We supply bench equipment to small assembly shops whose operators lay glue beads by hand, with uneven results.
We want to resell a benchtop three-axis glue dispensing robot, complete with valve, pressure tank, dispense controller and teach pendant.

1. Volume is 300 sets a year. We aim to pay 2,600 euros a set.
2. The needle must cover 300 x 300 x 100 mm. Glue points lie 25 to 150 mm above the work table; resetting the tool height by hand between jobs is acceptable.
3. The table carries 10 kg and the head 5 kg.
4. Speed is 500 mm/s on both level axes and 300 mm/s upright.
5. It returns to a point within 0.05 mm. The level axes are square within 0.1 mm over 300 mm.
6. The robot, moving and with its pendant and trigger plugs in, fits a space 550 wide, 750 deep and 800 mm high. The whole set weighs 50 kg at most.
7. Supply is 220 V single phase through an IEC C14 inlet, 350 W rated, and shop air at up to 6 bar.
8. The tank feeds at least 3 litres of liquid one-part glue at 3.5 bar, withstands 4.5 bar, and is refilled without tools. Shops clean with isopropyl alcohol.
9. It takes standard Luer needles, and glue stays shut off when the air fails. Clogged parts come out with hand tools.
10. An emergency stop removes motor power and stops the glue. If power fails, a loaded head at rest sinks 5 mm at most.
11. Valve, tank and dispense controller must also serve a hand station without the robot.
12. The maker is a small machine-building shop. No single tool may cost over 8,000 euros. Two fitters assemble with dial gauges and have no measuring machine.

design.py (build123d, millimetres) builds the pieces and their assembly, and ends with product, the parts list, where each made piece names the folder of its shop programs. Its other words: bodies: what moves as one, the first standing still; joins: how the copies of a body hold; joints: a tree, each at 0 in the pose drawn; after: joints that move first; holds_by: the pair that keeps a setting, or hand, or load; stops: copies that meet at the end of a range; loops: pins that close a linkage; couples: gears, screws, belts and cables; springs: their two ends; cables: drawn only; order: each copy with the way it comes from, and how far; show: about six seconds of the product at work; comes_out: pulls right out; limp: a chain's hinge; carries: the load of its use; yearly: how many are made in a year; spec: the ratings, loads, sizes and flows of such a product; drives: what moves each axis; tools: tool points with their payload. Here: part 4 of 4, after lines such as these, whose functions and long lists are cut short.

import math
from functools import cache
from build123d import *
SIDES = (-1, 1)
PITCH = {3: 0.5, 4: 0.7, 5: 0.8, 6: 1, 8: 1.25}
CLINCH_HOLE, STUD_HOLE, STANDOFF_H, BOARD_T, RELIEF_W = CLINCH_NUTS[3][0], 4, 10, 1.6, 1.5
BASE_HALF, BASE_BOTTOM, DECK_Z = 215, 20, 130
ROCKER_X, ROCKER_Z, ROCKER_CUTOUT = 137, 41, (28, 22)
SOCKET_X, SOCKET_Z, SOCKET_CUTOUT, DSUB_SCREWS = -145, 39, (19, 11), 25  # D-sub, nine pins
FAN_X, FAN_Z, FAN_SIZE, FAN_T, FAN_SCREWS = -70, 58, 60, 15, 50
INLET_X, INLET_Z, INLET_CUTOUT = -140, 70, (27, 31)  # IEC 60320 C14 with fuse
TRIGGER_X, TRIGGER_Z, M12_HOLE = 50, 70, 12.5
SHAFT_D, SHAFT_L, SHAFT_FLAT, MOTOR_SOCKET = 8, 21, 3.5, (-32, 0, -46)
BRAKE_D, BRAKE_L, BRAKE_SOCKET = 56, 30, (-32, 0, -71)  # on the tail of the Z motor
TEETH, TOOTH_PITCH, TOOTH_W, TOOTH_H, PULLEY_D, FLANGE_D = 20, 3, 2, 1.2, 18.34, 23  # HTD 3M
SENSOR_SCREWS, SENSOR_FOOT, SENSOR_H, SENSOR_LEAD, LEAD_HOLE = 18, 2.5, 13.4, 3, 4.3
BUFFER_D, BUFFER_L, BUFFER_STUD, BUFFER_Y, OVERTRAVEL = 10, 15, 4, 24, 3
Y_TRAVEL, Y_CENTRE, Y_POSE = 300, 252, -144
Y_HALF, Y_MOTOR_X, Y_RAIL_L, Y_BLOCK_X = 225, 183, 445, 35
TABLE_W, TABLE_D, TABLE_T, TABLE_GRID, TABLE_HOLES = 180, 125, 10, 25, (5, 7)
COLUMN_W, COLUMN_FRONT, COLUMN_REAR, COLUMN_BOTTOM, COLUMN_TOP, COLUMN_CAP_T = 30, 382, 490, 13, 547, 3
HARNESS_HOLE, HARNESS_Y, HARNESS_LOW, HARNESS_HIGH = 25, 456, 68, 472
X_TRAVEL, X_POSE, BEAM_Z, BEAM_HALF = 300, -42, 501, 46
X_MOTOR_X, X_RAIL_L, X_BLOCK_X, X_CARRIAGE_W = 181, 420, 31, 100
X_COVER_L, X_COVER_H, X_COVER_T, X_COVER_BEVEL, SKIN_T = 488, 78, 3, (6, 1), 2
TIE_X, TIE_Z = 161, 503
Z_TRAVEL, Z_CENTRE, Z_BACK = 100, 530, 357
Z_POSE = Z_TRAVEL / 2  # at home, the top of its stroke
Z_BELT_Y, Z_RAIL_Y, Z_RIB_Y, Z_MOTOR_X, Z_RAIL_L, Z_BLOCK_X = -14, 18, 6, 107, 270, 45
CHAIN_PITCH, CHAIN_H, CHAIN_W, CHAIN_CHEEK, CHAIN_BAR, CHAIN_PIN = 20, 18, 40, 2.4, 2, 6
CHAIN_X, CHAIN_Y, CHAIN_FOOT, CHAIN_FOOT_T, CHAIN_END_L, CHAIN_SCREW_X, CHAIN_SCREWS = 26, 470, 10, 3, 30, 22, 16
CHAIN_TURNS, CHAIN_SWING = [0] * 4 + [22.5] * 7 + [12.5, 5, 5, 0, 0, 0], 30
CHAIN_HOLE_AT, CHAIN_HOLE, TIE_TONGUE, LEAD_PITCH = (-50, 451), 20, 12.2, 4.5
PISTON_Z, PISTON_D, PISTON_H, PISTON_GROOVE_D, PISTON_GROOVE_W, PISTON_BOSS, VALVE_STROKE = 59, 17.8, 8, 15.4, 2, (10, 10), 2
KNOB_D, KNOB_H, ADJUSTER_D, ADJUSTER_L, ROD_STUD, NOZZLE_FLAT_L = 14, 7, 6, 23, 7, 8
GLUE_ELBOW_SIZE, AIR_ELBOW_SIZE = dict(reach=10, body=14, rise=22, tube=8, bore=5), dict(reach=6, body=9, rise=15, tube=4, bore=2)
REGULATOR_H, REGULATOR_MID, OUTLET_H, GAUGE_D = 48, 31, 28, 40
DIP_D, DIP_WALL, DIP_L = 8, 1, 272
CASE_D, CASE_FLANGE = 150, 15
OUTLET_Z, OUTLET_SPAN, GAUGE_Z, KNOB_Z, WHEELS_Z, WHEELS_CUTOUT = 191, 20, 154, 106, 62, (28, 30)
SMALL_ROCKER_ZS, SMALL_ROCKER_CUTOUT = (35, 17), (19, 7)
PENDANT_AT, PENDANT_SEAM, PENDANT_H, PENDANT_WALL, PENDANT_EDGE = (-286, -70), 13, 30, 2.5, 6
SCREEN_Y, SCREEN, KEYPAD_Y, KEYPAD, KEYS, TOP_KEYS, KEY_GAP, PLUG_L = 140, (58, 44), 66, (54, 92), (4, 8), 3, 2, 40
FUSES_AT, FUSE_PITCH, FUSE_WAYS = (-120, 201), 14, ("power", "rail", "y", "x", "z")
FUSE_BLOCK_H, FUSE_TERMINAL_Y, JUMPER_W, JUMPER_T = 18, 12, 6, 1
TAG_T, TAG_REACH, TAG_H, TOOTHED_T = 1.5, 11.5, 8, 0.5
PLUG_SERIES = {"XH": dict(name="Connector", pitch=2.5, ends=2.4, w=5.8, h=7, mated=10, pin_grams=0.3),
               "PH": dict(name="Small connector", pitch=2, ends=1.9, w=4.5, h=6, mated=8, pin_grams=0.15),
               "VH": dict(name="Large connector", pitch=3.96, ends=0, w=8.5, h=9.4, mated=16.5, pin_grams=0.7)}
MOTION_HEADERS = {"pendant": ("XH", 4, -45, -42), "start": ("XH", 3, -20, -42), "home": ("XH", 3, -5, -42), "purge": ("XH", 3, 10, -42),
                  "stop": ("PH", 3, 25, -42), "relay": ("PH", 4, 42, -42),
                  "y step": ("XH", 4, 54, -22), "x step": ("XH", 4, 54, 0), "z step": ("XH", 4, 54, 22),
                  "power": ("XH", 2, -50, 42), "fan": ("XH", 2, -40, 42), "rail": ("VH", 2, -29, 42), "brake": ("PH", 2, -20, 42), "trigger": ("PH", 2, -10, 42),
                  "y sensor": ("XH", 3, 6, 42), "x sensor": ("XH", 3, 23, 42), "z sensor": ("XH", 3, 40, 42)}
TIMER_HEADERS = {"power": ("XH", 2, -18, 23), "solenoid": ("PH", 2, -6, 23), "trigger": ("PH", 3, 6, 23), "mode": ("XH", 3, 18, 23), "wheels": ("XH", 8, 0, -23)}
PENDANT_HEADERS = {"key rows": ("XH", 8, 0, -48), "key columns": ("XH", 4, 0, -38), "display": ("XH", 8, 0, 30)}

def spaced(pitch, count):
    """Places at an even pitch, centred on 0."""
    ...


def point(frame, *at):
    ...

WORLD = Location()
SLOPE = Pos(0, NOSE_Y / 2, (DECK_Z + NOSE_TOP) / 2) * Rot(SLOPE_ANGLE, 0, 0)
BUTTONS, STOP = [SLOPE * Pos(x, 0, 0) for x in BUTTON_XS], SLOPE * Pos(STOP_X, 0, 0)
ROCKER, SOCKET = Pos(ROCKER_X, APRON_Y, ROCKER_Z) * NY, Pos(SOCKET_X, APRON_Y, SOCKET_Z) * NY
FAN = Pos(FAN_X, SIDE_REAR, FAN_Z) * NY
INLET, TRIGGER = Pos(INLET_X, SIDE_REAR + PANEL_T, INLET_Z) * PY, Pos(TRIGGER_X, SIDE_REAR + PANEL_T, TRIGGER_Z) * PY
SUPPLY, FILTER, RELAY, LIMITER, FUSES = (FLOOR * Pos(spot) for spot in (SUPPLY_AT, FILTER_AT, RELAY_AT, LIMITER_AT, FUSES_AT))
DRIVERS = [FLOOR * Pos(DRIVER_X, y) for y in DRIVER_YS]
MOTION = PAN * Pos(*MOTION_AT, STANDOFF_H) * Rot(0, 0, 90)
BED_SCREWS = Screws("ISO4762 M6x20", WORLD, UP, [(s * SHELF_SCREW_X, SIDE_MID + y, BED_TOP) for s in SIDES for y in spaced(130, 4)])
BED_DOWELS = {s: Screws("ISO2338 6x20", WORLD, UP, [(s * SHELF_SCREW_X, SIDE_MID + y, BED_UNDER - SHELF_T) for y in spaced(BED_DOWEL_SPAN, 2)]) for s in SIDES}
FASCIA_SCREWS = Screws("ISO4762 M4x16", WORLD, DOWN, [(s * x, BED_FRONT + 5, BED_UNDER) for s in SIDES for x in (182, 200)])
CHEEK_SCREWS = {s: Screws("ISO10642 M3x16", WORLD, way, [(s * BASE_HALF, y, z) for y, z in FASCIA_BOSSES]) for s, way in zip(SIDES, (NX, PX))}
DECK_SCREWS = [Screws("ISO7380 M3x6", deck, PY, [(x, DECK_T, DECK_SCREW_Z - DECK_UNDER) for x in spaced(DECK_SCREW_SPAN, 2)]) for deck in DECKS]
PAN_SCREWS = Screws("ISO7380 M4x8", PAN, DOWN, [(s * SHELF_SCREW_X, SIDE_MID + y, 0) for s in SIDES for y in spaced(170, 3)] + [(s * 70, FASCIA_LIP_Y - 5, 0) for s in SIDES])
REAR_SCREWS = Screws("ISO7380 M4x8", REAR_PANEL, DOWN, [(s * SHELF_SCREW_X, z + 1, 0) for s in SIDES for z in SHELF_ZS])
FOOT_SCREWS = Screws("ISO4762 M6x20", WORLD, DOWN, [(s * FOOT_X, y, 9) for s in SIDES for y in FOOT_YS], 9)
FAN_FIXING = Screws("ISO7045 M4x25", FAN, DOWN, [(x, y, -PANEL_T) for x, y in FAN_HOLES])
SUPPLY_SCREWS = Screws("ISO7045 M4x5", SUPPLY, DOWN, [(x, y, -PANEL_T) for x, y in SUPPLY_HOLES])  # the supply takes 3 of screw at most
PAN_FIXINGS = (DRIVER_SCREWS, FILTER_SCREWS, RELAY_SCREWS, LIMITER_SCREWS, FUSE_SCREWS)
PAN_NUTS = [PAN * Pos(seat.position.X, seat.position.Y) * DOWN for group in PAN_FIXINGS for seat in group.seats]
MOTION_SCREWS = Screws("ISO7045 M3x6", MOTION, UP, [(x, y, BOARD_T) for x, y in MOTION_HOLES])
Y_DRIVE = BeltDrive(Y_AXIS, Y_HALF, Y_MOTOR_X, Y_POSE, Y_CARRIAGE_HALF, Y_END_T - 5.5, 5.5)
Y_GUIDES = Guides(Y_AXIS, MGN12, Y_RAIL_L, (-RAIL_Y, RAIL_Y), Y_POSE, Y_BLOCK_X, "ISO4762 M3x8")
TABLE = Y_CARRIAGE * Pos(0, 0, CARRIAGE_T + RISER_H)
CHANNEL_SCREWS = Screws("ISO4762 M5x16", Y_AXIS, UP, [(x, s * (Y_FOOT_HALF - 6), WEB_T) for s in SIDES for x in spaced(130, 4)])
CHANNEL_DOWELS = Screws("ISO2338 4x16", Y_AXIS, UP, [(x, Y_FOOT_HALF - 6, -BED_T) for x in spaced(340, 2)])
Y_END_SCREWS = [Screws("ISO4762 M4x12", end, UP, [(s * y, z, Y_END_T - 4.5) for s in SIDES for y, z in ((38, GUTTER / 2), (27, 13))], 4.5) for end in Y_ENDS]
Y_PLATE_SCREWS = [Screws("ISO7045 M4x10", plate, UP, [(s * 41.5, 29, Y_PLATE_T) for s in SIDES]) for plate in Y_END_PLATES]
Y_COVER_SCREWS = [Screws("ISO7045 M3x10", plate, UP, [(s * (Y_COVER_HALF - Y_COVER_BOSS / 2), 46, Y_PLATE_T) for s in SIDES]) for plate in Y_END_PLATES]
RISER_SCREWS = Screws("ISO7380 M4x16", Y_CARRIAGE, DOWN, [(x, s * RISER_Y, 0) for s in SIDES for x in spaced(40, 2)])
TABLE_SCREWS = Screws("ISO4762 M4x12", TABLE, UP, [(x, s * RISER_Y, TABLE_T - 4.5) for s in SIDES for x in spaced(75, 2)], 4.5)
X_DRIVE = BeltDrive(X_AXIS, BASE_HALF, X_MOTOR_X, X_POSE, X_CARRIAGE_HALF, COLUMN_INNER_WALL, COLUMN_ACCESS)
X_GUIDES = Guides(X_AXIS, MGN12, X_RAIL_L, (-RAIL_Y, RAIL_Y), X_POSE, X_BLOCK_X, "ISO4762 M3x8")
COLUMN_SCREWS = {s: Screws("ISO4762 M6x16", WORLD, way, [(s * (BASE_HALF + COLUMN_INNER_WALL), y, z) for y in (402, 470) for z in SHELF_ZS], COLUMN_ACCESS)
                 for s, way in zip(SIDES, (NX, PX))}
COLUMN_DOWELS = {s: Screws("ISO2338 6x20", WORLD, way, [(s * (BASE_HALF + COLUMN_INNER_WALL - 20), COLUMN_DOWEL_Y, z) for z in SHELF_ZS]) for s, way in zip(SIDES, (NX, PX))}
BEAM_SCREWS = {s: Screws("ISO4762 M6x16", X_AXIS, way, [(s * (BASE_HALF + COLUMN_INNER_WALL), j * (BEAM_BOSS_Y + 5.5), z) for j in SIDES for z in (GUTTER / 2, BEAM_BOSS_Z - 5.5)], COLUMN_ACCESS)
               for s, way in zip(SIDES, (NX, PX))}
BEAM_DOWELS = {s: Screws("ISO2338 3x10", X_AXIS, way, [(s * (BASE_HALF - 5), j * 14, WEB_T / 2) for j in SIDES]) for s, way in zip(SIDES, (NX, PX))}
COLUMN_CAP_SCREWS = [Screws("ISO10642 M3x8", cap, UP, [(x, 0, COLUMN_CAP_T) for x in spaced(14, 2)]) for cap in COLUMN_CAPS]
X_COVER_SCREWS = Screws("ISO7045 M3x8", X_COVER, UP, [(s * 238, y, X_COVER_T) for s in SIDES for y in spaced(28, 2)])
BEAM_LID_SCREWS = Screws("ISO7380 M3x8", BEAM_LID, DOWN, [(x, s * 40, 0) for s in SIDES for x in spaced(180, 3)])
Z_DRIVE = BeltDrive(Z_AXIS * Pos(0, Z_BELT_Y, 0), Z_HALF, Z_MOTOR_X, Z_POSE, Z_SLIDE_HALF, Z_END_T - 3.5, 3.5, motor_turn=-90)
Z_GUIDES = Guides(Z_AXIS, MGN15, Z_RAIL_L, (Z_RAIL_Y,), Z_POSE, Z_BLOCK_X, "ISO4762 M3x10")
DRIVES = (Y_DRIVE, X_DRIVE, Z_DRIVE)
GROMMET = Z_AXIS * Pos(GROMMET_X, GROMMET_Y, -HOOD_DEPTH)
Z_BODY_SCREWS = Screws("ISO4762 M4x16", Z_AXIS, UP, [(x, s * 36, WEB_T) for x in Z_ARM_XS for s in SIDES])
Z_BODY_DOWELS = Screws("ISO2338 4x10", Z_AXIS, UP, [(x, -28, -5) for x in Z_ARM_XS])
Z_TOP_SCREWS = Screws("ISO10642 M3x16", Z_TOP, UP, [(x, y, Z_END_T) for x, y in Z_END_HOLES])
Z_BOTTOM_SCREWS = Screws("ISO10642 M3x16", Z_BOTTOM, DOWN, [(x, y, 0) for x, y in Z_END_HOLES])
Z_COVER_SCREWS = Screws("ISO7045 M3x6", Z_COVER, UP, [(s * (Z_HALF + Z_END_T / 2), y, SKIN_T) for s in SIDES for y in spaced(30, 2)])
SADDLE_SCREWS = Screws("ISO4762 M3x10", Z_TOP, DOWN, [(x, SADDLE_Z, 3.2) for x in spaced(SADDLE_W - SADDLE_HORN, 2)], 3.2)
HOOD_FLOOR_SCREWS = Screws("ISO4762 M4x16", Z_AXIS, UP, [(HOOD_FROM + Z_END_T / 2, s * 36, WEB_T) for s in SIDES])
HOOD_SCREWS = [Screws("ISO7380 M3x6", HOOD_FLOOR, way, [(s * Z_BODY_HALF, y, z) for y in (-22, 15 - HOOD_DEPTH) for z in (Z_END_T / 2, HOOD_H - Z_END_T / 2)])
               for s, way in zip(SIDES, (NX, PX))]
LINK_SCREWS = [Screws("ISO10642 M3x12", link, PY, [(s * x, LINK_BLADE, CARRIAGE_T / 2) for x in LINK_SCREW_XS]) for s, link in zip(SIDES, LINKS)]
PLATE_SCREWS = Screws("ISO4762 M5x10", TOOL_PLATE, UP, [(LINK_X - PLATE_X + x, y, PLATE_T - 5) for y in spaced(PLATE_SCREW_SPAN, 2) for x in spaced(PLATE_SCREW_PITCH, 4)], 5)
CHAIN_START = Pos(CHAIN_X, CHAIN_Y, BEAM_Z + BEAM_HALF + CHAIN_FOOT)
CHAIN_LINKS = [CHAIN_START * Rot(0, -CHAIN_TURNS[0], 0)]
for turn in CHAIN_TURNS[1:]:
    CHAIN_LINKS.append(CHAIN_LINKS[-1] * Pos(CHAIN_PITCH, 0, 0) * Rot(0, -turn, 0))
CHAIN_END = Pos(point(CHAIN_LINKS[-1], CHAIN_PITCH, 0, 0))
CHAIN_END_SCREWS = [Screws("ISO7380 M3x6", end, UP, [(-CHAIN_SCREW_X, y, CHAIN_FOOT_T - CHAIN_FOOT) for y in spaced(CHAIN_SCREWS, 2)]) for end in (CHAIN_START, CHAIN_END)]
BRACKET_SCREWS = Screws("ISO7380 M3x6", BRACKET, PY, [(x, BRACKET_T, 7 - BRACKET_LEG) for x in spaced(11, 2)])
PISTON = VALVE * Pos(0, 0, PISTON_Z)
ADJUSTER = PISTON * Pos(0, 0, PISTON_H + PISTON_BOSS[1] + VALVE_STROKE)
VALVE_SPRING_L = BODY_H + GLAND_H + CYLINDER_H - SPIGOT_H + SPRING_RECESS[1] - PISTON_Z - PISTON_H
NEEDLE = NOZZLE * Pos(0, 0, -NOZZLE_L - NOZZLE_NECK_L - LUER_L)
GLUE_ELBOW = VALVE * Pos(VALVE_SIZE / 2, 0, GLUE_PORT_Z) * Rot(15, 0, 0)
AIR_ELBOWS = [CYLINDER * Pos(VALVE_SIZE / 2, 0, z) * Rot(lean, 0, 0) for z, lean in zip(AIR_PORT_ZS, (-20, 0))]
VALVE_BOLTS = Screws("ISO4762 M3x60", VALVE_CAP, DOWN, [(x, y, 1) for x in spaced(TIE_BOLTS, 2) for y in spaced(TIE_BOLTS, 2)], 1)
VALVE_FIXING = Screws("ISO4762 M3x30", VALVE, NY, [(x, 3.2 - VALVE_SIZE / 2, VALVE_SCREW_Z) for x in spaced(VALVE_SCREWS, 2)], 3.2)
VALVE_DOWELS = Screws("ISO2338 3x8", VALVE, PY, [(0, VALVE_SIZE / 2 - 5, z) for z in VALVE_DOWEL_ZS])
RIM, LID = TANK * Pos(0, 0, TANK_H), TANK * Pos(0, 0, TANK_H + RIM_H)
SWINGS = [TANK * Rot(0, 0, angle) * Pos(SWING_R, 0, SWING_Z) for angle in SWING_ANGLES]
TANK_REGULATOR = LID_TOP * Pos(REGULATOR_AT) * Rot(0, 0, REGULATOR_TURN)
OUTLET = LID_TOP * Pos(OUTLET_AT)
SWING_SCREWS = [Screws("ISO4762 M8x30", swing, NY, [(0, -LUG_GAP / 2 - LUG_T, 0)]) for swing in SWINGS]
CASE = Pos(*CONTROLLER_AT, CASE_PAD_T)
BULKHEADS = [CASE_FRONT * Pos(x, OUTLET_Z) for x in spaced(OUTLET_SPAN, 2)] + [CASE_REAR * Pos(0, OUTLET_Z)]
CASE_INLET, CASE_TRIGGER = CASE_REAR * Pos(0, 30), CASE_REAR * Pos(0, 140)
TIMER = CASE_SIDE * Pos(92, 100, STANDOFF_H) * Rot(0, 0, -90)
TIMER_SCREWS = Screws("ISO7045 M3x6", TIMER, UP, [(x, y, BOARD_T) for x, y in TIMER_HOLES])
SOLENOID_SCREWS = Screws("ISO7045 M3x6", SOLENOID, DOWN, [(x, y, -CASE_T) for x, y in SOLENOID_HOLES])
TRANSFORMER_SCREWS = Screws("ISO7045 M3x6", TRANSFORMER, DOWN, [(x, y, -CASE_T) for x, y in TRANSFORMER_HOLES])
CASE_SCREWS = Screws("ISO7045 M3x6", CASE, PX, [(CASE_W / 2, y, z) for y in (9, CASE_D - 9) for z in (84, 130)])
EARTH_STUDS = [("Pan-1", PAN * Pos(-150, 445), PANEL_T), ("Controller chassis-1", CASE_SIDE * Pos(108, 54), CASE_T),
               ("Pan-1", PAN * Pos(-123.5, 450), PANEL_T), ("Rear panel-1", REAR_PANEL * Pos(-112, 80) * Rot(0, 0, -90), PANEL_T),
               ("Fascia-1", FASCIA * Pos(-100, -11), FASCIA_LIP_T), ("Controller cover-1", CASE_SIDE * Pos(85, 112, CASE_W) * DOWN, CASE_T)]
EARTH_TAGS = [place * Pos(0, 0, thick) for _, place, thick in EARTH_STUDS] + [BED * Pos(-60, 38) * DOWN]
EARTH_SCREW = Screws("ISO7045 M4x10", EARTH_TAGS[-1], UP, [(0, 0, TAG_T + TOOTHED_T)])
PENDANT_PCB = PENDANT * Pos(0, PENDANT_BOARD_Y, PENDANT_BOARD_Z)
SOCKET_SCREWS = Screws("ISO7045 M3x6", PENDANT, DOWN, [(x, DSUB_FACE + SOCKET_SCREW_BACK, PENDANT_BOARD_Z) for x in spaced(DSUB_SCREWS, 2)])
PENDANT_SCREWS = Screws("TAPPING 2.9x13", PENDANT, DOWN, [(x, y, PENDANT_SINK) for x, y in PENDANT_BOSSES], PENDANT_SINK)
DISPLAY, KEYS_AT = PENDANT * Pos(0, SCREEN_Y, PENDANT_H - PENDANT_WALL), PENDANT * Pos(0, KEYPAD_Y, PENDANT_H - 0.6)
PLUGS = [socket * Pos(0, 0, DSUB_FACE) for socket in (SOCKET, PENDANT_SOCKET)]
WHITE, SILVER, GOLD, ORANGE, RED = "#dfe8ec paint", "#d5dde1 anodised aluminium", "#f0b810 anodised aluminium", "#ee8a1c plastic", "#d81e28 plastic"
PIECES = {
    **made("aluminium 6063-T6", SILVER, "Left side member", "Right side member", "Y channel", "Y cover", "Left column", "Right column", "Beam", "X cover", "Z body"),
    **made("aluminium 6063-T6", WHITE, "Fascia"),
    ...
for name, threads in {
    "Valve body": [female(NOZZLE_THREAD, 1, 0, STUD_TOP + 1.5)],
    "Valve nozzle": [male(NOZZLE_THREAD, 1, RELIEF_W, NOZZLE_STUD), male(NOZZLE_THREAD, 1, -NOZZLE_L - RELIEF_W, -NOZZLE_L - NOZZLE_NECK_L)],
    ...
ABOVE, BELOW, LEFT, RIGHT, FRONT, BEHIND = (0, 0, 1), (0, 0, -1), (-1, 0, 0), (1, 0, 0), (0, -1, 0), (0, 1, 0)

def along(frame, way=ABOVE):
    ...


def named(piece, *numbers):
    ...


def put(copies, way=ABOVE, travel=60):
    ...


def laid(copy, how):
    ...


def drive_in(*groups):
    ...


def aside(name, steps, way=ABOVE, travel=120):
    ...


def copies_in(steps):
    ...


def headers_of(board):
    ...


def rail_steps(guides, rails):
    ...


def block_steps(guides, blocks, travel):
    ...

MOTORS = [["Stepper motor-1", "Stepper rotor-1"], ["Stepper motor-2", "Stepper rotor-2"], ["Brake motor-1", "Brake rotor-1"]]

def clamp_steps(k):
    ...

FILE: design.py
def drive_steps(k):
    """The motor with its pulley from behind the web. The belt is led round its idler and clamped on the bench, goes in from the front with yoke and anchor,
    and is lifted over the pulley's flange while the yoke is still loose."""
    d, low, high = DRIVES[k - 1], 2 * k - 1, 2 * k
    out, back = along(d.frame), along(d.frame, BELOW)
    motor = put(MOTORS[k - 1]) + put(f"Pulley-{k}", out) + drive_in(*d.set_screws)
    idler = put([f"Idler-{k}", f"Bearing spacer-{k}"])
    idler += [step for n, way in ((low, back), (high, out)) for step in put([f"Bearing inner ring-{n}", f"Bearing outer ring-{n}"], way) + put(f"Shim-{n}", way)]
    belt = (put(f"Idler yoke-{k}") + aside(f"idler {k}", idler, along(d.frame, RIGHT)) + put(f"Idler pin-{k}", back)
            + laid(f"{'YXZ'[k - 1]} belt-1", "threaded") + clamp_steps(k))
    return aside(f"motor {k}", motor, back) + drive_in(d.motor_screws) + aside(f"belt {k}", belt, out) + drive_in(d.lock_screws) + put(f"Lead sleeve-{k}", out)


def flag_steps(k):
    d = DRIVES[k - 1]
    return put(f"Home flag-{k}", along(d.frame, BELOW)) + drive_in(d.flag_screws)


def riding(k, slider, guides):
    """A carriage with its belt clamp, and the screws that hold it on clamp and blocks."""
    return copies_in(slider + clamp_steps(k) + drive_in(DRIVES[k - 1].anchor_screws, guides.block_screws))


def earth_steps(k):
    place = EARTH_STUDS[k - 1][1]
    return put(f"Earth stud-{k}", along(place, BELOW)) + [step for piece in ("Earth tag", "Toothed washer", "Earth nut") for step in put(f"{piece}-{k}", along(place), 30)]


def home_end_steps(k):
    d = DRIVES[k - 1]
    return put([f"Buffer-{2 * k}", f"Home sensor-{k}"], along(d.sensor)) + drive_in(d.sensor_screws)


Y_SLIDER = put("Y carriage-1") + flag_steps(1) + put(named("Table riser", 1, 2)) + drive_in(RISER_SCREWS)
X_SLIDER = put("X carriage-1") + flag_steps(2) + drive_in(Z_BODY_DOWELS)
Z_SLIDER = put("Z slide-1") + flag_steps(3) + put("Side link-1", RIGHT) + put("Side link-2", LEFT) + drive_in(*LINK_SCREWS)
Y_STEPS = (put("Y channel-1") + drive_in(CHANNEL_DOWELS) + drive_steps(1) + rail_steps(Y_GUIDES, named("Y rail", 1, 2))
           + block_steps(Y_GUIDES, named("Guide block", 1, 2, 3, 4), Y_RAIL_L)
           + aside("front end block", put("Y end block-1") + put("Buffer-1", BEHIND), FRONT) + aside("rear end block", put("Y end block-2") + home_end_steps(1), BEHIND)
           + drive_in(*Y_END_SCREWS))
FASCIA_STEPS = (put("Fascia-1") + earth_steps(5) + put(named("Push button", 1, 2, 3), along(SLOPE)) + put(["Stop button-1", "Stop mushroom-1"], along(SLOPE))
                + put(named("Panel nut M19", 1, 2, 3) + ["Panel nut M22-1"], along(SLOPE, BELOW)) + put(["Mains switch-1", "Mains rocker-1"], FRONT)
                + put("Pendant socket-1", FRONT) + put(named("Jack post", 1, 2), FRONT)
                + put("Left cheek-1", LEFT) + put("Right cheek-1", RIGHT) + drive_in(*CHEEK_SCREWS.values()))
BASE_STEPS = (put("Bed-1") + put("Left side member-1", LEFT) + put("Right side member-1", RIGHT) + drive_in(*BED_DOWELS.values(), BED_SCREWS)
              + aside("y axis", Y_STEPS) + drive_in(CHANNEL_SCREWS)
              + aside("y slider", Y_SLIDER) + drive_in(Y_DRIVE.anchor_screws, Y_GUIDES.block_screws, Y_DRIVE.draw_screw)
              + put("Y cover-1") + put("Y end plate-1", FRONT) + put("Y end plate-2", BEHIND) + drive_in(*Y_PLATE_SCREWS, *Y_COVER_SCREWS)
              + put("Table-1") + drive_in(TABLE_SCREWS) + aside("fascia", FASCIA_STEPS, FRONT) + drive_in(FASCIA_SCREWS))
X_STEPS = (put("Beam-1") + drive_steps(2) + rail_steps(X_GUIDES, named("X rail", 1, 2)) + block_steps(X_GUIDES, named("Guide block", 5, 6, 7, 8), X_RAIL_L)
           + aside("x slider", X_SLIDER, FRONT) + drive_in(X_DRIVE.anchor_screws, X_GUIDES.block_screws, *BEAM_DOWELS.values()))
# The bridge is set with a dial gauge on the X carriage against a square on the table; then its column and beam screws are tightened
BRIDGE_STEPS = (drive_in(*COLUMN_DOWELS.values())
                + aside("left column", put("Left column-1") + put("Buffer-3", RIGHT) + put("Column cap-1", BELOW) + drive_in(COLUMN_CAP_SCREWS[0]), LEFT)
                + drive_in(COLUMN_SCREWS[-1]) + aside("x axis", X_STEPS, RIGHT) + drive_in(BEAM_SCREWS[-1])
                + aside("right column", put("Right column-1") + put("Harness bush-2", LEFT) + home_end_steps(2), RIGHT)
                + drive_in(COLUMN_SCREWS[1], BEAM_SCREWS[1], X_DRIVE.draw_screw) + put("X cover-1", FRONT) + drive_in(X_COVER_SCREWS)
                + laid("Cable tie-1", "tied") + laid("Cable tie-2", "tied"))
HEAD_STEPS = (aside("z axis", put("Z body-1") + drive_steps(3) + put("Hood floor-1", BEHIND) + drive_in(HOOD_FLOOR_SCREWS) + rail_steps(Z_GUIDES, ["Z rail-1"]), FRONT)
              + drive_in(Z_BODY_SCREWS) + block_steps(Z_GUIDES, named("Z guide block", 1, 2), Z_RAIL_L) + aside("z slider", Z_SLIDER, FRONT)
              + drive_in(Z_DRIVE.anchor_screws, Z_GUIDES.block_screws)
              + aside("top plate", put("Z top plate-1") + put("Hose saddle-1") + drive_in(SADDLE_SCREWS) + home_end_steps(3))
              + aside("bottom plate", put("Z bottom plate-1") + put("Buffer-5"), BELOW) + drive_in(Z_TOP_SCREWS, Z_BOTTOM_SCREWS, Z_DRIVE.draw_screw)
              + put("Z cover-1", FRONT) + drive_in(Z_COVER_SCREWS)
              + aside("hood", put("Motor hood-1") + put(named("Clinch nut", 1, 2), FRONT, 80) + put("Grommet-1", BEHIND) + put("Chain bracket-1", BEHIND)
                      + drive_in(BRACKET_SCREWS) + put("Chain moving end-1") + drive_in(CHAIN_END_SCREWS[1]), BEHIND) + drive_in(*HOOD_SCREWS))
CHAIN_BODIES = [f"chain {k + 1}" for k in range(len(CHAIN_LINKS))]
# The links snap together, and the chain is laid in whole
CHAIN_STEPS = (put("Beam grommet-1") + put("Chain fixed end-1", BEHIND) + drive_in(CHAIN_END_SCREWS[0]) + [step for k in range(len(CHAIN_LINKS)) for step in laid(f"Chain link-{k + 1}", "opened")]
               + laid("Relief tie-1", "tied") + laid("Relief tie-2", "tied"))
PAN_INSERTS = named("Standoff", 1, 2, 3, 4) + named("Pan nut", *range(1, len(PAN_NUTS) + 1))
PAN_STEPS = (put("Pan-1") + put(PAN_INSERTS, BELOW) + earth_steps(1) + earth_steps(3)
             + put(["Power supply-1", "Mains filter-1", "Stop relay-1", "Inrush limiter-1", "Fuse block-1"] + named("Stepper driver", 1, 2, 3))
             + aside("motion board", put("Motion board-1") + put(headers_of("Motion board-1")))
             + drive_in(SUPPLY_SCREWS, *PAN_FIXINGS, MOTION_SCREWS))
REAR_STEPS = (put("Rear panel-1") + put(named("Clinch nut", 7, 8, 9, 10), FRONT) + earth_steps(4) + put(["Mains inlet-1", "Trigger socket-1"], BEHIND)
              + put(["Panel nut M12-1", "Fan-1"], FRONT) + drive_in(FAN_FIXING) + put(named("Fan nut", 1, 2, 3, 4), FRONT))
ELECTRIC_STEPS = (put("Earth tag-7", BELOW) + put("Toothed washer-7", BELOW) + drive_in(EARTH_SCREW) + put("Harness bush-1", LEFT)
                  + aside("pan", PAN_STEPS, BELOW) + drive_in(PAN_SCREWS) + put(named("Foot", 1, 2, 3, 4), BELOW) + drive_in(FOOT_SCREWS)
                  + aside("rear panel", REAR_STEPS, BEHIND) + drive_in(REAR_SCREWS))
# The leads are drawn while the beam's back and both ends of the right column are open, and plugged from above through the bed's windows; then all is closed
CLOSING_STEPS = (put("Beam lid-1", BEHIND) + drive_in(BEAM_LID_SCREWS) + put(named("Column cap", 2, 4)) + put("Column cap-3", BELOW) + drive_in(*COLUMN_CAP_SCREWS[1:])
                 + put(named("Deck sheet", 1, 2), BEHIND, 500) + drive_in(*DECK_SCREWS))
ROD_STEPS = put("Valve piston-1") + put("Piston seal-1") + put("Valve rod-1", BELOW)
VALVE_STEPS = (put("Valve body-1") + drive_in(VALVE_DOWELS) + put("Nozzle seal-1", BELOW) + aside("nozzle", put("Valve nozzle-1") + put("Valve seat-1"), BELOW)
               + put("Lip seal-1") + put("Rod bush-1") + put("Rod seal-1") + put("Valve gland-1") + put("Cylinder seal-1") + put("Valve cylinder-1")
               + aside("rod", ROD_STEPS) + put("Valve spring-1") + put("Cylinder seal-2") + put("Valve cap-1") + drive_in(VALVE_BOLTS)
               + aside("adjuster", put("Stroke adjuster-1") + put("Sealing nut-1", BELOW)) + put(["Glue elbow-1"] + named("Air elbow", 1, 2), RIGHT) + put("Needle-1", BELOW)
               + put("Tip nut-1", BELOW))
TOOL_STEPS = put("Tool plate-1", FRONT) + drive_in(PLATE_SCREWS) + aside("valve", VALVE_STEPS, FRONT) + drive_in(VALVE_FIXING)
LID_STEPS = (put("Tank lid-1") + put(["Tank regulator-1", "Regulator ring-1"]) + put(["Relief valve-1", "Relief knob-1"]) + put("Tank outlet-1")
             + put("Dip tube-1", BELOW) + put(["Tank gauge-1", "Tank gauge dial-1"], along(TANK_REGULATOR, FRONT)) + put(["Air cock-1", "Air cock handle-1"]) + put("Vent plug-1"))
TANK_STEPS = (put("Tank shell-1") + put("Tank floor-1", BELOW) + put("Tank rim-1")
              + [step for k, swing in enumerate(SWINGS) for step in put(named("Tank lug", 2 * k + 1, 2 * k + 2), along(swing, RIGHT))]
              + put("Lid seal-1") + aside("lid", LID_STEPS, ABOVE, 300)
              + [step for k, swing in enumerate(SWINGS) for step in put(f"Swing bolt-{k + 1}", along(swing, RIGHT)) + drive_in(SWING_SCREWS[k])
                 + put(f"Pivot nut-{k + 1}", along(swing, BEHIND))] + put(named("Eye nut", 1, 2, 3)))
CONTROLLER_STEPS = (put("Controller chassis-1") + put(named("Clinch nut", 3, 4, 5, 6), LEFT, 10) + put(named("Standoff", 5, 6, 7, 8), LEFT) + earth_steps(2)
                    + put(named("Bulkhead fitting", 1, 2), FRONT) + put(["Controller gauge-1", "Controller gauge dial-1"], FRONT) + put(named("Panel nut M12", 3, 4, 5), BEHIND)
                    + put(["Bulkhead fitting-3", "Trigger socket-2"], BEHIND) + put(named("Panel nut M12", 2, 6), FRONT)
                    + put("Controller regulator-1", BEHIND, 25) + put("Panel nut M22-2", FRONT)
                    + put(["Thumbwheel switch-1", "Mode switch-1", "Controller switch-1"], FRONT) + put("Controller inlet-1", BEHIND)
                    + put(["Solenoid valve-1", "Controller supply-1"], RIGHT) + aside("timer board", put("Timer board-1") + put(headers_of("Timer board-1"), RIGHT), RIGHT)
                    + drive_in(SOLENOID_SCREWS, TRANSFORMER_SCREWS, TIMER_SCREWS)
                    + aside("controller cover", put("Controller cover-1") + earth_steps(6), RIGHT) + drive_in(CASE_SCREWS)
                    + put(named("Controller foot", 1, 2, 3, 4), RIGHT) + put(named("Controller pad", 1, 2), BELOW))
PENDANT_STEPS = (put("Pendant bottom-1") + aside("pendant board", put("Pendant board-1") + put(headers_of("Pendant board-1") + ["Board socket-1"]) + drive_in(SOCKET_SCREWS))
                 + aside("pendant top", put("Pendant top-1") + put("Display-1", BELOW) + put("Keypad-1")) + drive_in(PENDANT_SCREWS))

ORDER = (BASE_STEPS + BRIDGE_STEPS + HEAD_STEPS + CHAIN_STEPS + ELECTRIC_STEPS + CLOSING_STEPS + TOOL_STEPS + aside("tank", TANK_STEPS, RIGHT)
         + aside("controller", CONTROLLER_STEPS, LEFT) + aside("pendant", PENDANT_STEPS, LEFT) + put(named("Pendant plug", 1, 2), FRONT) + put(named("Trigger plug", 1, 2), BEHIND))

# What moves as one
WHEEL_BODIES = {}
for k, axis in enumerate("yxz", 1):
    WHEEL_BODIES[f"{axis} rotor"] = [MOTORS[k - 1][1], f"Pulley-{k}"] + copies_in(drive_in(*DRIVES[k - 1].set_screws))
    WHEEL_BODIES[f"{axis} idler"] = [f"Idler-{k}"] + named("Bearing outer ring", 2 * k - 1, 2 * k)
TABLE_BODY = riding(1, Y_SLIDER, Y_GUIDES) + named("Guide block", 1, 2, 3, 4) + ["Table-1"] + TABLE_SCREWS.copies
TOOL_BODY = (riding(3, Z_SLIDER, Z_GUIDES) + named("Z guide block", 1, 2)
             + [c for c in copies_in(TOOL_STEPS) if c not in copies_in(ROD_STEPS) + ["Stroke adjuster-1", "Sealing nut-1"]])
HAND_BODIES = {"adjuster": ["Stroke adjuster-1"], "lock nut": ["Sealing nut-1"], "lid": copies_in(LID_STEPS),
               **{f"{piece.lower()} {k}": [f"{piece}-{k}"] for piece in ("Swing bolt", "Eye nut") for k in (1, 2, 3)}}
NUTS_UNDONE, SWING_RANGES = 1080, (183, 149, 179)  # three turns; each bolt swings until its nut meets the shell or the base
HEAD_BODY = (riding(2, X_SLIDER, X_GUIDES) + named("Guide block", 5, 6, 7, 8) + ["Relief tie-2"]
             + [c for c in copies_in(HEAD_STEPS) if c not in TOOL_BODY + WHEEL_BODIES["z rotor"] + WHEEL_BODIES["z idler"]])
AXES = [("y", "frame", "table", "Y carriage-1", Y_DRIVE, Y_TRAVEL, Y_POSE, 500), ("x", "frame", "head", "X carriage-1", X_DRIVE, X_TRAVEL, X_POSE, 500),
        ("z", "head", "tool", "Z slide-1", Z_DRIVE, Z_TRAVEL, Z_POSE, 300)]


def run(d, corners, body="frame"):
    """A lead's way along straight runs, with each corner rounded to four diameters where there is room."""
    corners = [Vector(c) for c in corners]
    legs = [b - a for a, b in zip(corners, corners[1:])]
    way = [[body, corners[0], legs[0].normalized()]]
    for k, (a, b) in enumerate(zip(legs, legs[1:])):
        back = min(4 * d * math.tan(math.radians(a.get_angle(b)) / 2), a.length * (0.98 if k == 0 else 0.49), b.length * (0.98 if k == len(legs) - 2 else 0.49))
        way += [[body, corners[k + 1] - a.normalized() * back, a.normalized()], [body, corners[k + 1] + b.normalized() * back, b.normalized()]]
    return way + [[body, corners[-1], legs[-1].normalized()]]


def lead(d, corners, finish="black rubber", frame=WORLD):
    return {"d": d, "finish": finish, "through": run(d, [c if isinstance(c, Vector) else point(frame, *c) for c in corners])}


def down_to(terminal, z):
    x, y, _ = terminal
    return [(x, y, z), terminal]


def arch(d, start, end, z, finish="black rubber"):
    return lead(d, down_to(start, z)[::-1] + down_to(end, z), finish)


def hose(d, finish, start, between, end):
    """A free hose between two fittings, each (body, point, direction), through (body, point) pairs."""
    spots = [Vector(spot[1]) for spot in (start, *between, end)]
    ways = [((b - a).normalized() + (c - b).normalized()).normalized() for a, b, c in zip(spots, spots[1:], spots[2:])]
    return {"d": d, "finish": finish, "through": [start, *[[spot[0], spot[1], spot[2] if len(spot) > 2 else way] for spot, way in zip(between, ways)], end]}


def plug_top(board, header, rise=0):
    series, _, x, y = header
    return point(board, x, y, BOARD_T + PLUG_SERIES[series]["mated"] + rise)


def motion(name):
    return plug_top(MOTION, MOTION_HEADERS[name])


def timer(name):
    return [plug_top(TIMER, TIMER_HEADERS[name], rise) for rise in (0, 15)]


def driver(k, plug):
    return point(DRIVERS[k], -42.5, {"signals": -25, "supply": 12, "motor": 30}[plug], 21)


def supply(x):
    return point(SUPPLY, x, -100, 20)


def fuse(way, end):
    x, y = spaced(FUSE_PITCH, len(FUSE_WAYS))[FUSE_WAYS.index(way)], {"in": 1, "out": -1}[end] * FUSE_TERMINAL_Y
    return point(FUSES, x, y, FUSE_BLOCK_H + (JUMPER_T if end == "in" and way != "power" else 0))


def tag(k, across=0, rise=0):
    return point(EARTH_TAGS[k - 1], TAG_REACH, across, TAG_H + rise)


def sensor_lead(drive):
    return point(drive.sensor, 0, 0, SENSOR_LEAD) + Vector(along(drive.frame, BELOW)) * (SENSOR_H / 2)


def down_the_column(y, z=HARNESS_HIGH - 5):
    return [(BASE_HALF + 21, y, z), (BASE_HALF + 21, y, HARNESS_LOW), (BASE_HALF - 55, y, HARNESS_LOW)]


def through_the_chain(d, in_hood, lane, in_base, z=HARNESS_HIGH - 5):
    """From the motor hood through its grommet, the chain, the beam and the right column into the base, in one of three lanes side by side."""
    across = lane * LEAD_PITCH
    x, y, drop = GROMMET_AT.X - across, CHAIN_HOLE_AT[1] + across, CHAIN_HOLE_AT[0] - 2
    return {"d": d, "finish": "black rubber", "through": run(d, in_hood + [(x, BRAKE_PLUG.Y, CHAIN_TOP), (x, CHAIN_Y + across, CHAIN_TOP), point(CHAIN_END, -10, across, 0)], "head")
            + [[body, point(link, CHAIN_PITCH / 2, across, 0), along(link, LEFT)] for body, link in zip(CHAIN_BODIES, CHAIN_LINKS)][::-1]
            + run(d, [point(CHAIN_START, -10, across, 0), point(CHAIN_START, -CHAIN_END_L, across, 0), (drop, y, CHAIN_START.position.Z), (drop, y, z)]
                  + down_the_column(y, z) + in_base)}


def elbow_mouth(elbow, size):
    return "tool", point(elbow, size["reach"], 0, size["rise"]), along(elbow)


GROMMET_AT, CHAIN_TOP, TIE_Y = GROMMET.position, CHAIN_END.position.Z, COLUMN_FRONT - X_COVER_T
MOTOR_PLUG, BRAKE_PLUG = (point(Z_DRIVE.motor, *socket) for socket in (MOTOR_SOCKET, BRAKE_SOCKET))
# The hoses bow forward, so that they reach the valve in its lowest place at the far end of the beam
AIR_ARCH = [(-43, 205, 542), (-80, 142, 538), (-113, 157, 524), (-138, 270, 509)]
GLUE_ARCH = [(-7, 246, 483), (3, 184, 518), (27, 164, 532), (70, 232, 530), (117, 330, 521)]
EARTH_WIRE, AIR_TUBE = "#5aa02a plastic", "#e4eaee plastic"

# Rails: 220 V, 1.8 A at most, from the fused inlet through the rocker and the filter to the supply; earth from the inlet to the pan's stud and on to the supply,
#   and from a second stud to the rear panel, the bed and the fascia; the frame is bonded to the bed by screws in masked threads.
#   24 V, 14.6 A, by 2.5 mm2 from the supply to the fuse block: straight to the motion board's fuse (2 A; the board makes 5 V and 3.3 V), and through the
#   inrush limiter (22 A at most) and the stop relay (20 A DC) to the drivers' three fuses (5 A, leads of 0.75 mm2) and that of the board's rail plug (2 A).
#   The relay's lead ends on the jumper bar that joins these four inputs; the input of the motion board's fuse stands apart.
# Y, X and Z motors (3 A): drivers 1, 2 and 3, by four-core leads of 0.5 mm2; X and Z up the right column, Z on through the beam and the chain.
# Z brake (0.2 A) and trigger: plugs on the board, fed from the switched rail; the brake's lead runs beside the Z motor's. It is let off once the driver holds.
#   The board measures the supply, and when the mains goes it cuts both at 22 V, before the drivers let go.
# Step and direction: the board's three step plugs. Home sensors: its three sensor plugs. Start, home and purge buttons, fan and pendant: plugs of their own.
# Stop button: its closed contact feeds the relay's coil, so it cuts all drives, sets the brake and shuts the valve. The relay holds itself by its second contact,
#   and pulls in again only when home is pressed. The same stop contact gates the steps, the brake and the trigger on the board, which also reads the
#   switched rail, so a welded relay moves nothing and is noticed. There are no encoders.
# Dispense controller: 220 V, 0.25 A, from its fused inlet through the red rocker to its 24 V supply and timer board; the board switches the 5/2 solenoid
#   (0.1 A) on the robot's trigger, or when the foot switch joins the socket's third pin, at 24 V, to its input. Air runs from its rear union through the regulator to the gauge and the solenoid, and by two tubes to the valve.
CABLES = [
    lead(6, [point(INLET, 0, -6, -24), (INLET_X, 400, INLET_Z + 6), (INLET_X, 300, 88), (ROCKER_X + 6, 50, 88), (ROCKER_X + 6, 50, ROCKER_Z), point(ROCKER, 6, 0, -24)]),
    lead(6, [point(ROCKER, -6, 0, -24), (ROCKER_X - 6, 22, ROCKER_Z), (ROCKER_X - 6, 22, 80)] + down_to(point(FILTER, 15, 0, 29), 80)),
    arch(6, point(FILTER, -15, 0, 29), supply(-36), 88),
    lead(2.5, [point(INLET, 1.5, 8, -24)] + down_to(tag(1), INLET_Z - 8), EARTH_WIRE),
    arch(2.5, tag(1, -2), supply(-20), 58, EARTH_WIRE),
    lead(2.5, [tag(4)] + down_to(tag(3, 1.5), tag(4).Z), EARTH_WIRE),
    arch(2.5, tag(3, -1.5), tag(7, -1.5), 54, EARTH_WIRE),
    arch(2.5, tag(5), tag(7, 1.5), 60, EARTH_WIRE),
    arch(6, supply(8), fuse("power", "in"), 64),
    arch(6, supply(34), point(LIMITER, 0, 14, 25), 66),
    arch(6, point(LIMITER, 0, -14, 25), point(RELAY, -8, -18, 36), 78),
    arch(6, point(RELAY, -8, 18, 36), fuse("z", "in"), 76),
    *[arch(3, fuse(name, "out"), motion(name), z) for name, z in (("power", 66), ("rail", 62))],
    *[arch(4, fuse(axis, "out"), driver(k, "supply"), z) for k, (axis, z) in enumerate(zip("yxz", (64, 60, 82)))],
    arch(3.5, motion("relay"), point(RELAY, 9, 0, 36), 72),
    *[arch(3.5, motion(f"{axis} step"), driver(k, "signals"), z) for k, (axis, z) in enumerate(zip("yxz", (94, 60, 78)))],
    *[lead(3, [point(button, 0, 0, -depth), point(button, 0, 0, -62)] + down_to(motion(name), 66))
      for button, depth, name in zip(BUTTONS + [STOP], (28, 28, 28, 34), ("start", "home", "purge", "stop"))],
    lead(3, [point(SOCKET, 0, 0, -10), (SOCKET_X, 10, SOCKET_Z), (SOCKET_X, 32, 58)] + down_to(motion("pendant"), 58)),
    lead(3, [point(FAN, 0, 0, FAN_T), (FAN_X, 400, FAN_Z), (FAN_X, 300, 64)] + down_to(motion("fan"), 64)),
    lead(3, [point(TRIGGER, 0, 0, -12), (TRIGGER_X, 280, TRIGGER_Z)] + down_to(motion("trigger"), 92)),
    lead(5, [point(Y_DRIVE.motor, *MOTOR_SOCKET), point(Y_DRIVE.motor, *MOTOR_SOCKET) - Vector(0, 70, 0)] + down_to(driver(0, "motor"), 68)),
    lead(3, down_to(sensor_lead(Y_DRIVE), 90)[::-1] + [(38, sensor_lead(Y_DRIVE).Y, 90), (38, 240, 90)] + down_to(motion("y sensor"), 70)),
    lead(5, [point(X_DRIVE.motor, *MOTOR_SOCKET), point(X_DRIVE.motor, *MOTOR_SOCKET) - Vector(34, 0, 0), (115, HARNESS_Y + 4.5, HARNESS_HIGH - 5)]
         + down_the_column(HARNESS_Y + 4.5) + down_to(driver(1, "motor"), HARNESS_LOW)),
    lead(3, [sensor_lead(X_DRIVE), (BASE_HALF - SENSOR_LEAD, HARNESS_Y + 8, BEAM_Z), (BASE_HALF - SENSOR_LEAD, HARNESS_Y + 8, HARNESS_HIGH - 1)]
         + down_the_column(HARNESS_Y + 8, HARNESS_HIGH - 1) + [(60, 340, 86)] + down_to(motion("x sensor"), 70)),
    through_the_chain(5, [MOTOR_PLUG, MOTOR_PLUG - Vector(16, 0, 0)], 0, down_to(driver(2, "motor"), HARNESS_LOW)),
    through_the_chain(3, [sensor_lead(Z_DRIVE), sensor_lead(Z_DRIVE) + Vector(0, 44, 0), (GROMMET_AT.X - LEAD_PITCH, sensor_lead(Z_DRIVE).Y + 44, sensor_lead(Z_DRIVE).Z)],
                      1, [(56, 350, 92)] + down_to(motion("z sensor"), 94)),
    through_the_chain(3, [BRAKE_PLUG, (GROMMET_AT.X + LEAD_PITCH, BRAKE_PLUG.Y, BRAKE_PLUG.Z)], -1, [(68, 320, 86)] + down_to(motion("brake"), 58), HARNESS_HIGH - 1),
    lead(4, [point(TRIGGER, 0, 0, 32), point(TRIGGER, 0, 0, 60), point(CASE_TRIGGER, 0, 0, 64), point(CASE_TRIGGER, 0, 0, 32)]),
    hose(6, ORANGE, ("frame", point(PLUGS[0], 0, 0, PLUG_L), FRONT), [("frame", p) for p in ((-138, -130, 8), (-148, -180, 3), (-215, -212, 3), (-282, -185, 3))],
         ("frame", point(PLUGS[1], 0, 0, PLUG_L), BEHIND)),
    hose(8, "#f4501e plastic", elbow_mouth(GLUE_ELBOW, GLUE_ELBOW_SIZE),
         [*[("tool", p) for p in GLUE_ARCH], ("frame", (TIE_X, TIE_Y - 4.5, TIE_Z), (0.9, 0, -0.44)),
          ("frame", (244, 368, 472)), ("frame", (300, 343, 425))], ("lid", point(OUTLET, 0, 0, OUTLET_H), BELOW)),
    *[hose(4, AIR_TUBE, elbow_mouth(elbow, AIR_ELBOW_SIZE),
           [("tool", p) for p in rise + [(x, y + lift, z + lift) for x, y, z in AIR_ARCH]]
           + [("frame", (-TIE_X, TIE_Y - 3, TIE_Z + 2 * lift), (-0.55, 0, -0.83)), ("frame", (-194 - lift, 358, 386)), ("frame", (-246 - 3 * lift, 312, 250))],
           ("frame", point(union, 0, 0, 10), BEHIND))
      for elbow, union, rise, lift in zip(AIR_ELBOWS, BULKHEADS, ([(-14, 296, 505), (-15, 280, 533)], [(-18, 272, 528)]), (3, -3))],
    lead(4, [(0, CASE_D - 16, OUTLET_Z), (0, 115, OUTLET_Z), (8, 58, KNOB_Z), (8, 34, KNOB_Z)], AIR_TUBE, CASE),
    lead(4, [(0, 34, KNOB_Z + 8), (0, 52, KNOB_Z + 8), (0, 52, GAUGE_Z), (0, 14, GAUGE_Z)], AIR_TUBE, CASE),
    lead(4, [(-8, 34, KNOB_Z), (-8, 48.5, KNOB_Z), (-8, 48.5, 164), (-8, 63, 164)], AIR_TUBE, CASE),
    *[lead(4, [(start, 63, 180), (start, 52, 180), (x, 26, OUTLET_Z), (x, 16, OUTLET_Z)], AIR_TUBE, CASE) for start, x in zip((-15, -7), spaced(OUTLET_SPAN, 2))],
    lead(3, [(10, CASE_D - 24, 22), (10, 45, 22), (5, 30, SMALL_ROCKER_ZS[1]), (5, 16, SMALL_ROCKER_ZS[1])], frame=CASE),
    lead(3, [(-5, 16, SMALL_ROCKER_ZS[1]), (-5, 51, SMALL_ROCKER_ZS[1])], frame=CASE),
    lead(2, [(6, CASE_D - 24, 36), (6, 104, 36), (6, 104, 54), tag(2, rise=19), tag(2)], EARTH_WIRE, CASE),
    lead(2, [tag(6), tag(6, rise=9), tag(2, 2, 17), tag(2, 2)], EARTH_WIRE, CASE),
    lead(2, timer("power") + [(15, 78, 36), (7, 78, 36)], frame=CASE),
    lead(3, timer("solenoid") + [(14, 120, 168), (-1, 120, 168)], frame=CASE),
    lead(3, timer("trigger") + [(14, 108, 128), (0, 122, 140), (0, CASE_D - 12, 140)], frame=CASE),
    lead(3, timer("mode") + [(14, 55, 55), (0, 32, SMALL_ROCKER_ZS[0]), (0, 16, SMALL_ROCKER_ZS[0])], frame=CASE),
    lead(3, timer("wheels") + [(5, 48, WHEELS_Z), (5, 30, WHEELS_Z)], frame=CASE),
    *[lead(0.5, down_to(point(KEYS_AT, x, 0, 0), 24)[::-1] + down_to(plug_top(PENDANT_PCB, PENDANT_HEADERS[name]), 24))
      for x, name in ((-5, "key rows"), (5, "key columns"))],
    lead(0.5, down_to(plug_top(PENDANT_PCB, PENDANT_HEADERS["display"]), PENDANT_H - PENDANT_WALL - 4)),
]


def head_to(links, seconds=0.25):
    """The head moves two pitches for each link that the chain rolls on; two links are left to close the loop."""
    rolled = {body: (CHAIN_TURNS[k - links] if 0 <= k - links < len(CHAIN_TURNS) else 0) - CHAIN_TURNS[k] for k, body in enumerate(CHAIN_BODIES) if k not in (7, 8)}
    return {"move": {"x": 2 * CHAIN_PITCH * links, **rolled}, "seconds": seconds, "steady": True}


DOWELS_IN = {"Y channel-1": [CHANNEL_DOWELS], "Beam-1": BEAM_DOWELS.values(), "X carriage-1": [Z_BODY_DOWELS], "Valve body-1": [VALVE_DOWELS],
             **{f"{side} side member-1": [BED_DOWELS[s], COLUMN_DOWELS[s]] for s, side in zip(SIDES, ("Left", "Right"))}}

product = {
    "name": "Benchtop three-axis glue dispensing robot",
    "yearly": 300,
    "pieces": PIECES,
    # Tank, controller and pendant stand loose on the bench, and are counted with the frame
    "bodies": {"frame": [], "table": TABLE_BODY, "head": HEAD_BODY, "tool": TOOL_BODY, "valve rod": copies_in(ROD_STEPS), **WHEEL_BODIES, **HAND_BODIES,
               **{body: [f"Chain link-{k + 1}"] for k, body in enumerate(CHAIN_BODIES)}},
    "joins": [
        *[[pin, holder, "press"] for holder, groups in DOWELS_IN.items() for group in groups for pin in group.copies],
        ["Valve seat-1", "Valve nozzle-1", "press"],
        *[[f"Lead sleeve-{k}", web, "press"] for k, web in enumerate(("Y channel-1", "Beam-1", "Z body-1"), 1)],
        *[[f"Bearing outer ring-{n}", f"Idler-{(n + 1) // 2}", "press"] for n in range(1, 7)],  # with retaining compound
        # Clinch nuts, studs and standoffs are held by sheet that flows into their groove, and go in before the coat
        *[[copy, "Pan-1", "press"] for copy in PAN_INSERTS],
        *[[f"Earth stud-{k}", panel, "press"] for k, (panel, *_) in enumerate(EARTH_STUDS, 1)],
        *[[copy, "Motor hood-1", "press"] for copy in named("Clinch nut", 1, 2)],
        *[[copy, "Controller chassis-1", "press"] for copy in named("Standoff", 5, 6, 7, 8) + named("Clinch nut", 3, 4, 5, 6)],
        *[[copy, board, "solder"] for board in ("Motion board-1", "Timer board-1", "Pendant board-1") for copy in headers_of(board)],  # header and plug as one
        ["Board socket-1", "Pendant board-1", "solder"],
        ["Mains switch-1", "Fascia-1", "snap"], ["Mains inlet-1", "Rear panel-1", "snap"],
        *[[copy, "Controller chassis-1", "snap"] for copy in ("Thumbwheel switch-1", "Mode switch-1", "Controller switch-1", "Controller inlet-1")],
        *[[copy, "Pendant top-1", "glue"] for copy in ("Display-1", "Keypad-1")],
        *[[copy, "Controller cover-1", "glue"] for copy in named("Controller foot", 1, 2, 3, 4) + named("Controller pad", 1, 2)],  # self-adhesive
        *[[copy, "X cover-1", "tie"] for copy in named("Cable tie", 1, 2)],  # they hold the hoses; the head passes in front of one from 114 off the middle
        ["Relief tie-1", "Chain fixed end-1", "tie"], ["Relief tie-2", "Chain moving end-1", "tie"],
        ["Harness bush-1", "Right side member-1", "press"], ["Harness bush-2", "Right column-1", "press"],
        *[[copy, "Tank shell-1", "weld"] for copy in ["Tank floor-1", "Tank rim-1"] + named("Tank lug", 1, 2, 3, 4, 5, 6)],  # TIG
        *[[f"{gauge} dial-1", f"{gauge}-1", "glue"] for gauge in ("Tank gauge", "Controller gauge")],  # part of the gauge as sold
        ["Regulator ring-1", "Tank regulator-1", "press"], ["Relief knob-1", "Relief valve-1", "press"],  # parts of their units as sold
        ["Dip tube-1", "Tank outlet-1", "crimp"],  # a ferrule bites the tube
    ],
    "joints": [
        *[{"name": axis, "type": "slide", "on": on, "moves": moves, "at": point(d.anchor, 0, TEETH * TOOTH_PITCH / math.tau, 0), "axis": along(d.frame, RIGHT),
           "range": [s * (travel / 2 + OVERTRAVEL) - pose for s in SIDES]} for axis, on, moves, _, d, travel, pose, _ in AXES],
        *[{"name": f"{axis} {wheel}", "type": "hinge", "on": on, "moves": f"{axis} {wheel}", "at": place.position, "axis": along(d.frame)}
          for axis, on, _, _, d, *_ in AXES for wheel, place in (("rotor", d.motor), ("idler", d.idler))],
        {"name": "valve", "type": "slide", "on": "tool", "moves": "valve rod", "at": PISTON.position, "axis": ABOVE, "range": [0, VALVE_STROKE]},  # as the adjuster is set
        {"name": "stroke", "type": "screw", "on": "tool", "moves": "adjuster", "at": ADJUSTER.position, "axis": ABOVE, "pitch": PITCH[ADJUSTER_D],
         "range": [-720, 1080], "after": {"lock nut": 900}, "holds_by": ["Sealing nut-1", "Valve cap-1"]},  # a stroke of 0 to 5; turned further, the adjuster unscrews
        {"name": "lock nut", "type": "screw", "on": "adjuster", "moves": "lock nut", "at": ADJUSTER.position, "axis": ABOVE, "pitch": PITCH[ADJUSTER_D], "range": [0, 900]},
        *[joint for k, (swing, limit) in enumerate(zip(SWINGS, SWING_RANGES), 1) for joint in (
            {"name": f"swing bolt {k}", "type": "hinge", "on": "frame", "moves": f"swing bolt {k}", "at": swing.position, "axis": along(swing, BEHIND),
             "range": [0, limit], "after": {f"eye nut {k}": NUTS_UNDONE}, "holds_by": [f"Eye nut-{k}", "Tank lid-1"]},
            {"name": f"eye nut {k}", "type": "screw", "on": f"swing bolt {k}", "moves": f"eye nut {k}", "at": swing.position, "axis": ABOVE, "pitch": PITCH[8],
             "range": [0, 2520], "comes_out": True})],
        {"name": "lid", "type": "slide", "on": "frame", "moves": "lid", "at": LID.position, "axis": ABOVE, "range": [0, DIP_L], "comes_out": True, "holds_by": "hand",
         "after": {f"{joint} {k}": value for joint, value in (("eye nut", NUTS_UNDONE), ("swing bolt", 90)) for k in (1, 2, 3)}},
        # The first link lies on the beam. Stops inside the others let each bend 30 degrees either way, which covers the head's whole travel
        *[{"name": body, "type": "hinge", "on": on, "moves": body, "at": link.position, "axis": FRONT,
           **({"range": [0, max(CHAIN_TURNS)]} if on == "frame" else {"range": [s * CHAIN_SWING - turn for s in SIDES], "limp": True})}
          for on, body, link, turn in zip(["frame"] + CHAIN_BODIES, CHAIN_BODIES, CHAIN_LINKS, CHAIN_TURNS)],
    ],
    "loops": [{"between": [CHAIN_BODIES[-1], "head"], "at": CHAIN_END.position, "axis": FRONT}],
    "stops": [*[{"joint": axis, "at": s * (travel / 2 + OVERTRAVEL) - pose, "between": [carriage, f"Buffer-{2 * k + (s > 0) + 1}"]}
                for k, (axis, _, _, carriage, _, travel, pose, _) in enumerate(AXES) for s in SIDES],
              {"joint": "valve", "at": 0, "between": ["Valve rod-1", "Valve seat-1"]},
              {"joint": "valve", "at": VALVE_STROKE, "between": ["Valve piston-1", "Stroke adjuster-1"]}],
    "couples": [couple for k, axis in enumerate("yxz", 1) for couple in (
        {"follows": f"{axis} rotor", "drive": axis, "ratio": -360 / (TEETH * TOOTH_PITCH), "between": [f"Pulley-{k}", f"Belt anchor-{k}"], "belt": f"{axis.upper()} belt-1"},
        {"follows": f"{axis} idler", "drive": f"{axis} rotor", "between": [f"Idler-{k}", f"Pulley-{k}"], "belt": f"{axis.upper()} belt-1"})],
    "springs": [{"copy": "Valve spring-1", "from": ["tool", point(PISTON, 0, 0, PISTON_H + VALVE_SPRING_L)], "to": ["valve rod", point(PISTON, 0, 0, PISTON_H)]}],
    # 0.8 N m running and 1.2 N m holding on a pitch radius of 9.55; 4 and 6 bar under the valve's piston
    # Without power the brake holds Z with 157 N, against the 63 N of slide, valve and rated load
    "drives": [*[{"joint": axis, "by": motor, "rated": 84, "peak": 125, "speed": speed, "brake": axis == "z"} for motor, (axis, *_, speed) in zip(MOTORS, AXES)],
               {"joint": "valve", "by": ["Valve cylinder-1", "Valve piston-1"], "rated": 96, "peak": 145, "speed": 100}],
    "tools": [{"on": "Tool plate-1", "at": point(NEEDLE, 0, 0, -26), "payload_kg": 5}, {"on": "Table-1", "at": point(TABLE, 0, 0, TABLE_T), "payload_kg": 10}],
    "carries": [{"on": ["Table-1"], "newtons": 100}, {"on": ["Tool plate-1"], "newtons": 50}],
    "cables": CABLES,
    "order": ORDER,
    "show": [{"move": {"y": 225}, "seconds": 0.8}, head_to(-1), {"move": {"z": -Z_TRAVEL}, "seconds": 0.6},
             {"move": {"valve": VALVE_STROKE}, "seconds": 0.1}, *[head_to(n) for n in (0, 1, 2, 3)], {"move": {"y": 130}, "seconds": 0.6},
             *[head_to(n) for n in (2, 1, 0, -1)], {"move": {"y": 225}, "seconds": 0.6}, {"move": {"valve": 0}, "seconds": 0.1},
             {"move": {"z": 0}, "seconds": 0.6}, head_to(0), {"move": {"y": 0}, "seconds": 0.8}],
    "spec": {"grams": 42000, "volts": 220, "watts": 350, "loads": [{"in": "Tank shell-1", "bar": 4.5}],
             "flows": [{"of": "glue", "bar": 3.5, "in": point(GLUE_ELBOW, GLUE_ELBOW_SIZE["reach"], 0, 12), "out": point(NEEDLE, 0, 0, 2),
                        "open": {"valve": VALVE_STROKE}, "shut": {"valve": 0}}]},
}
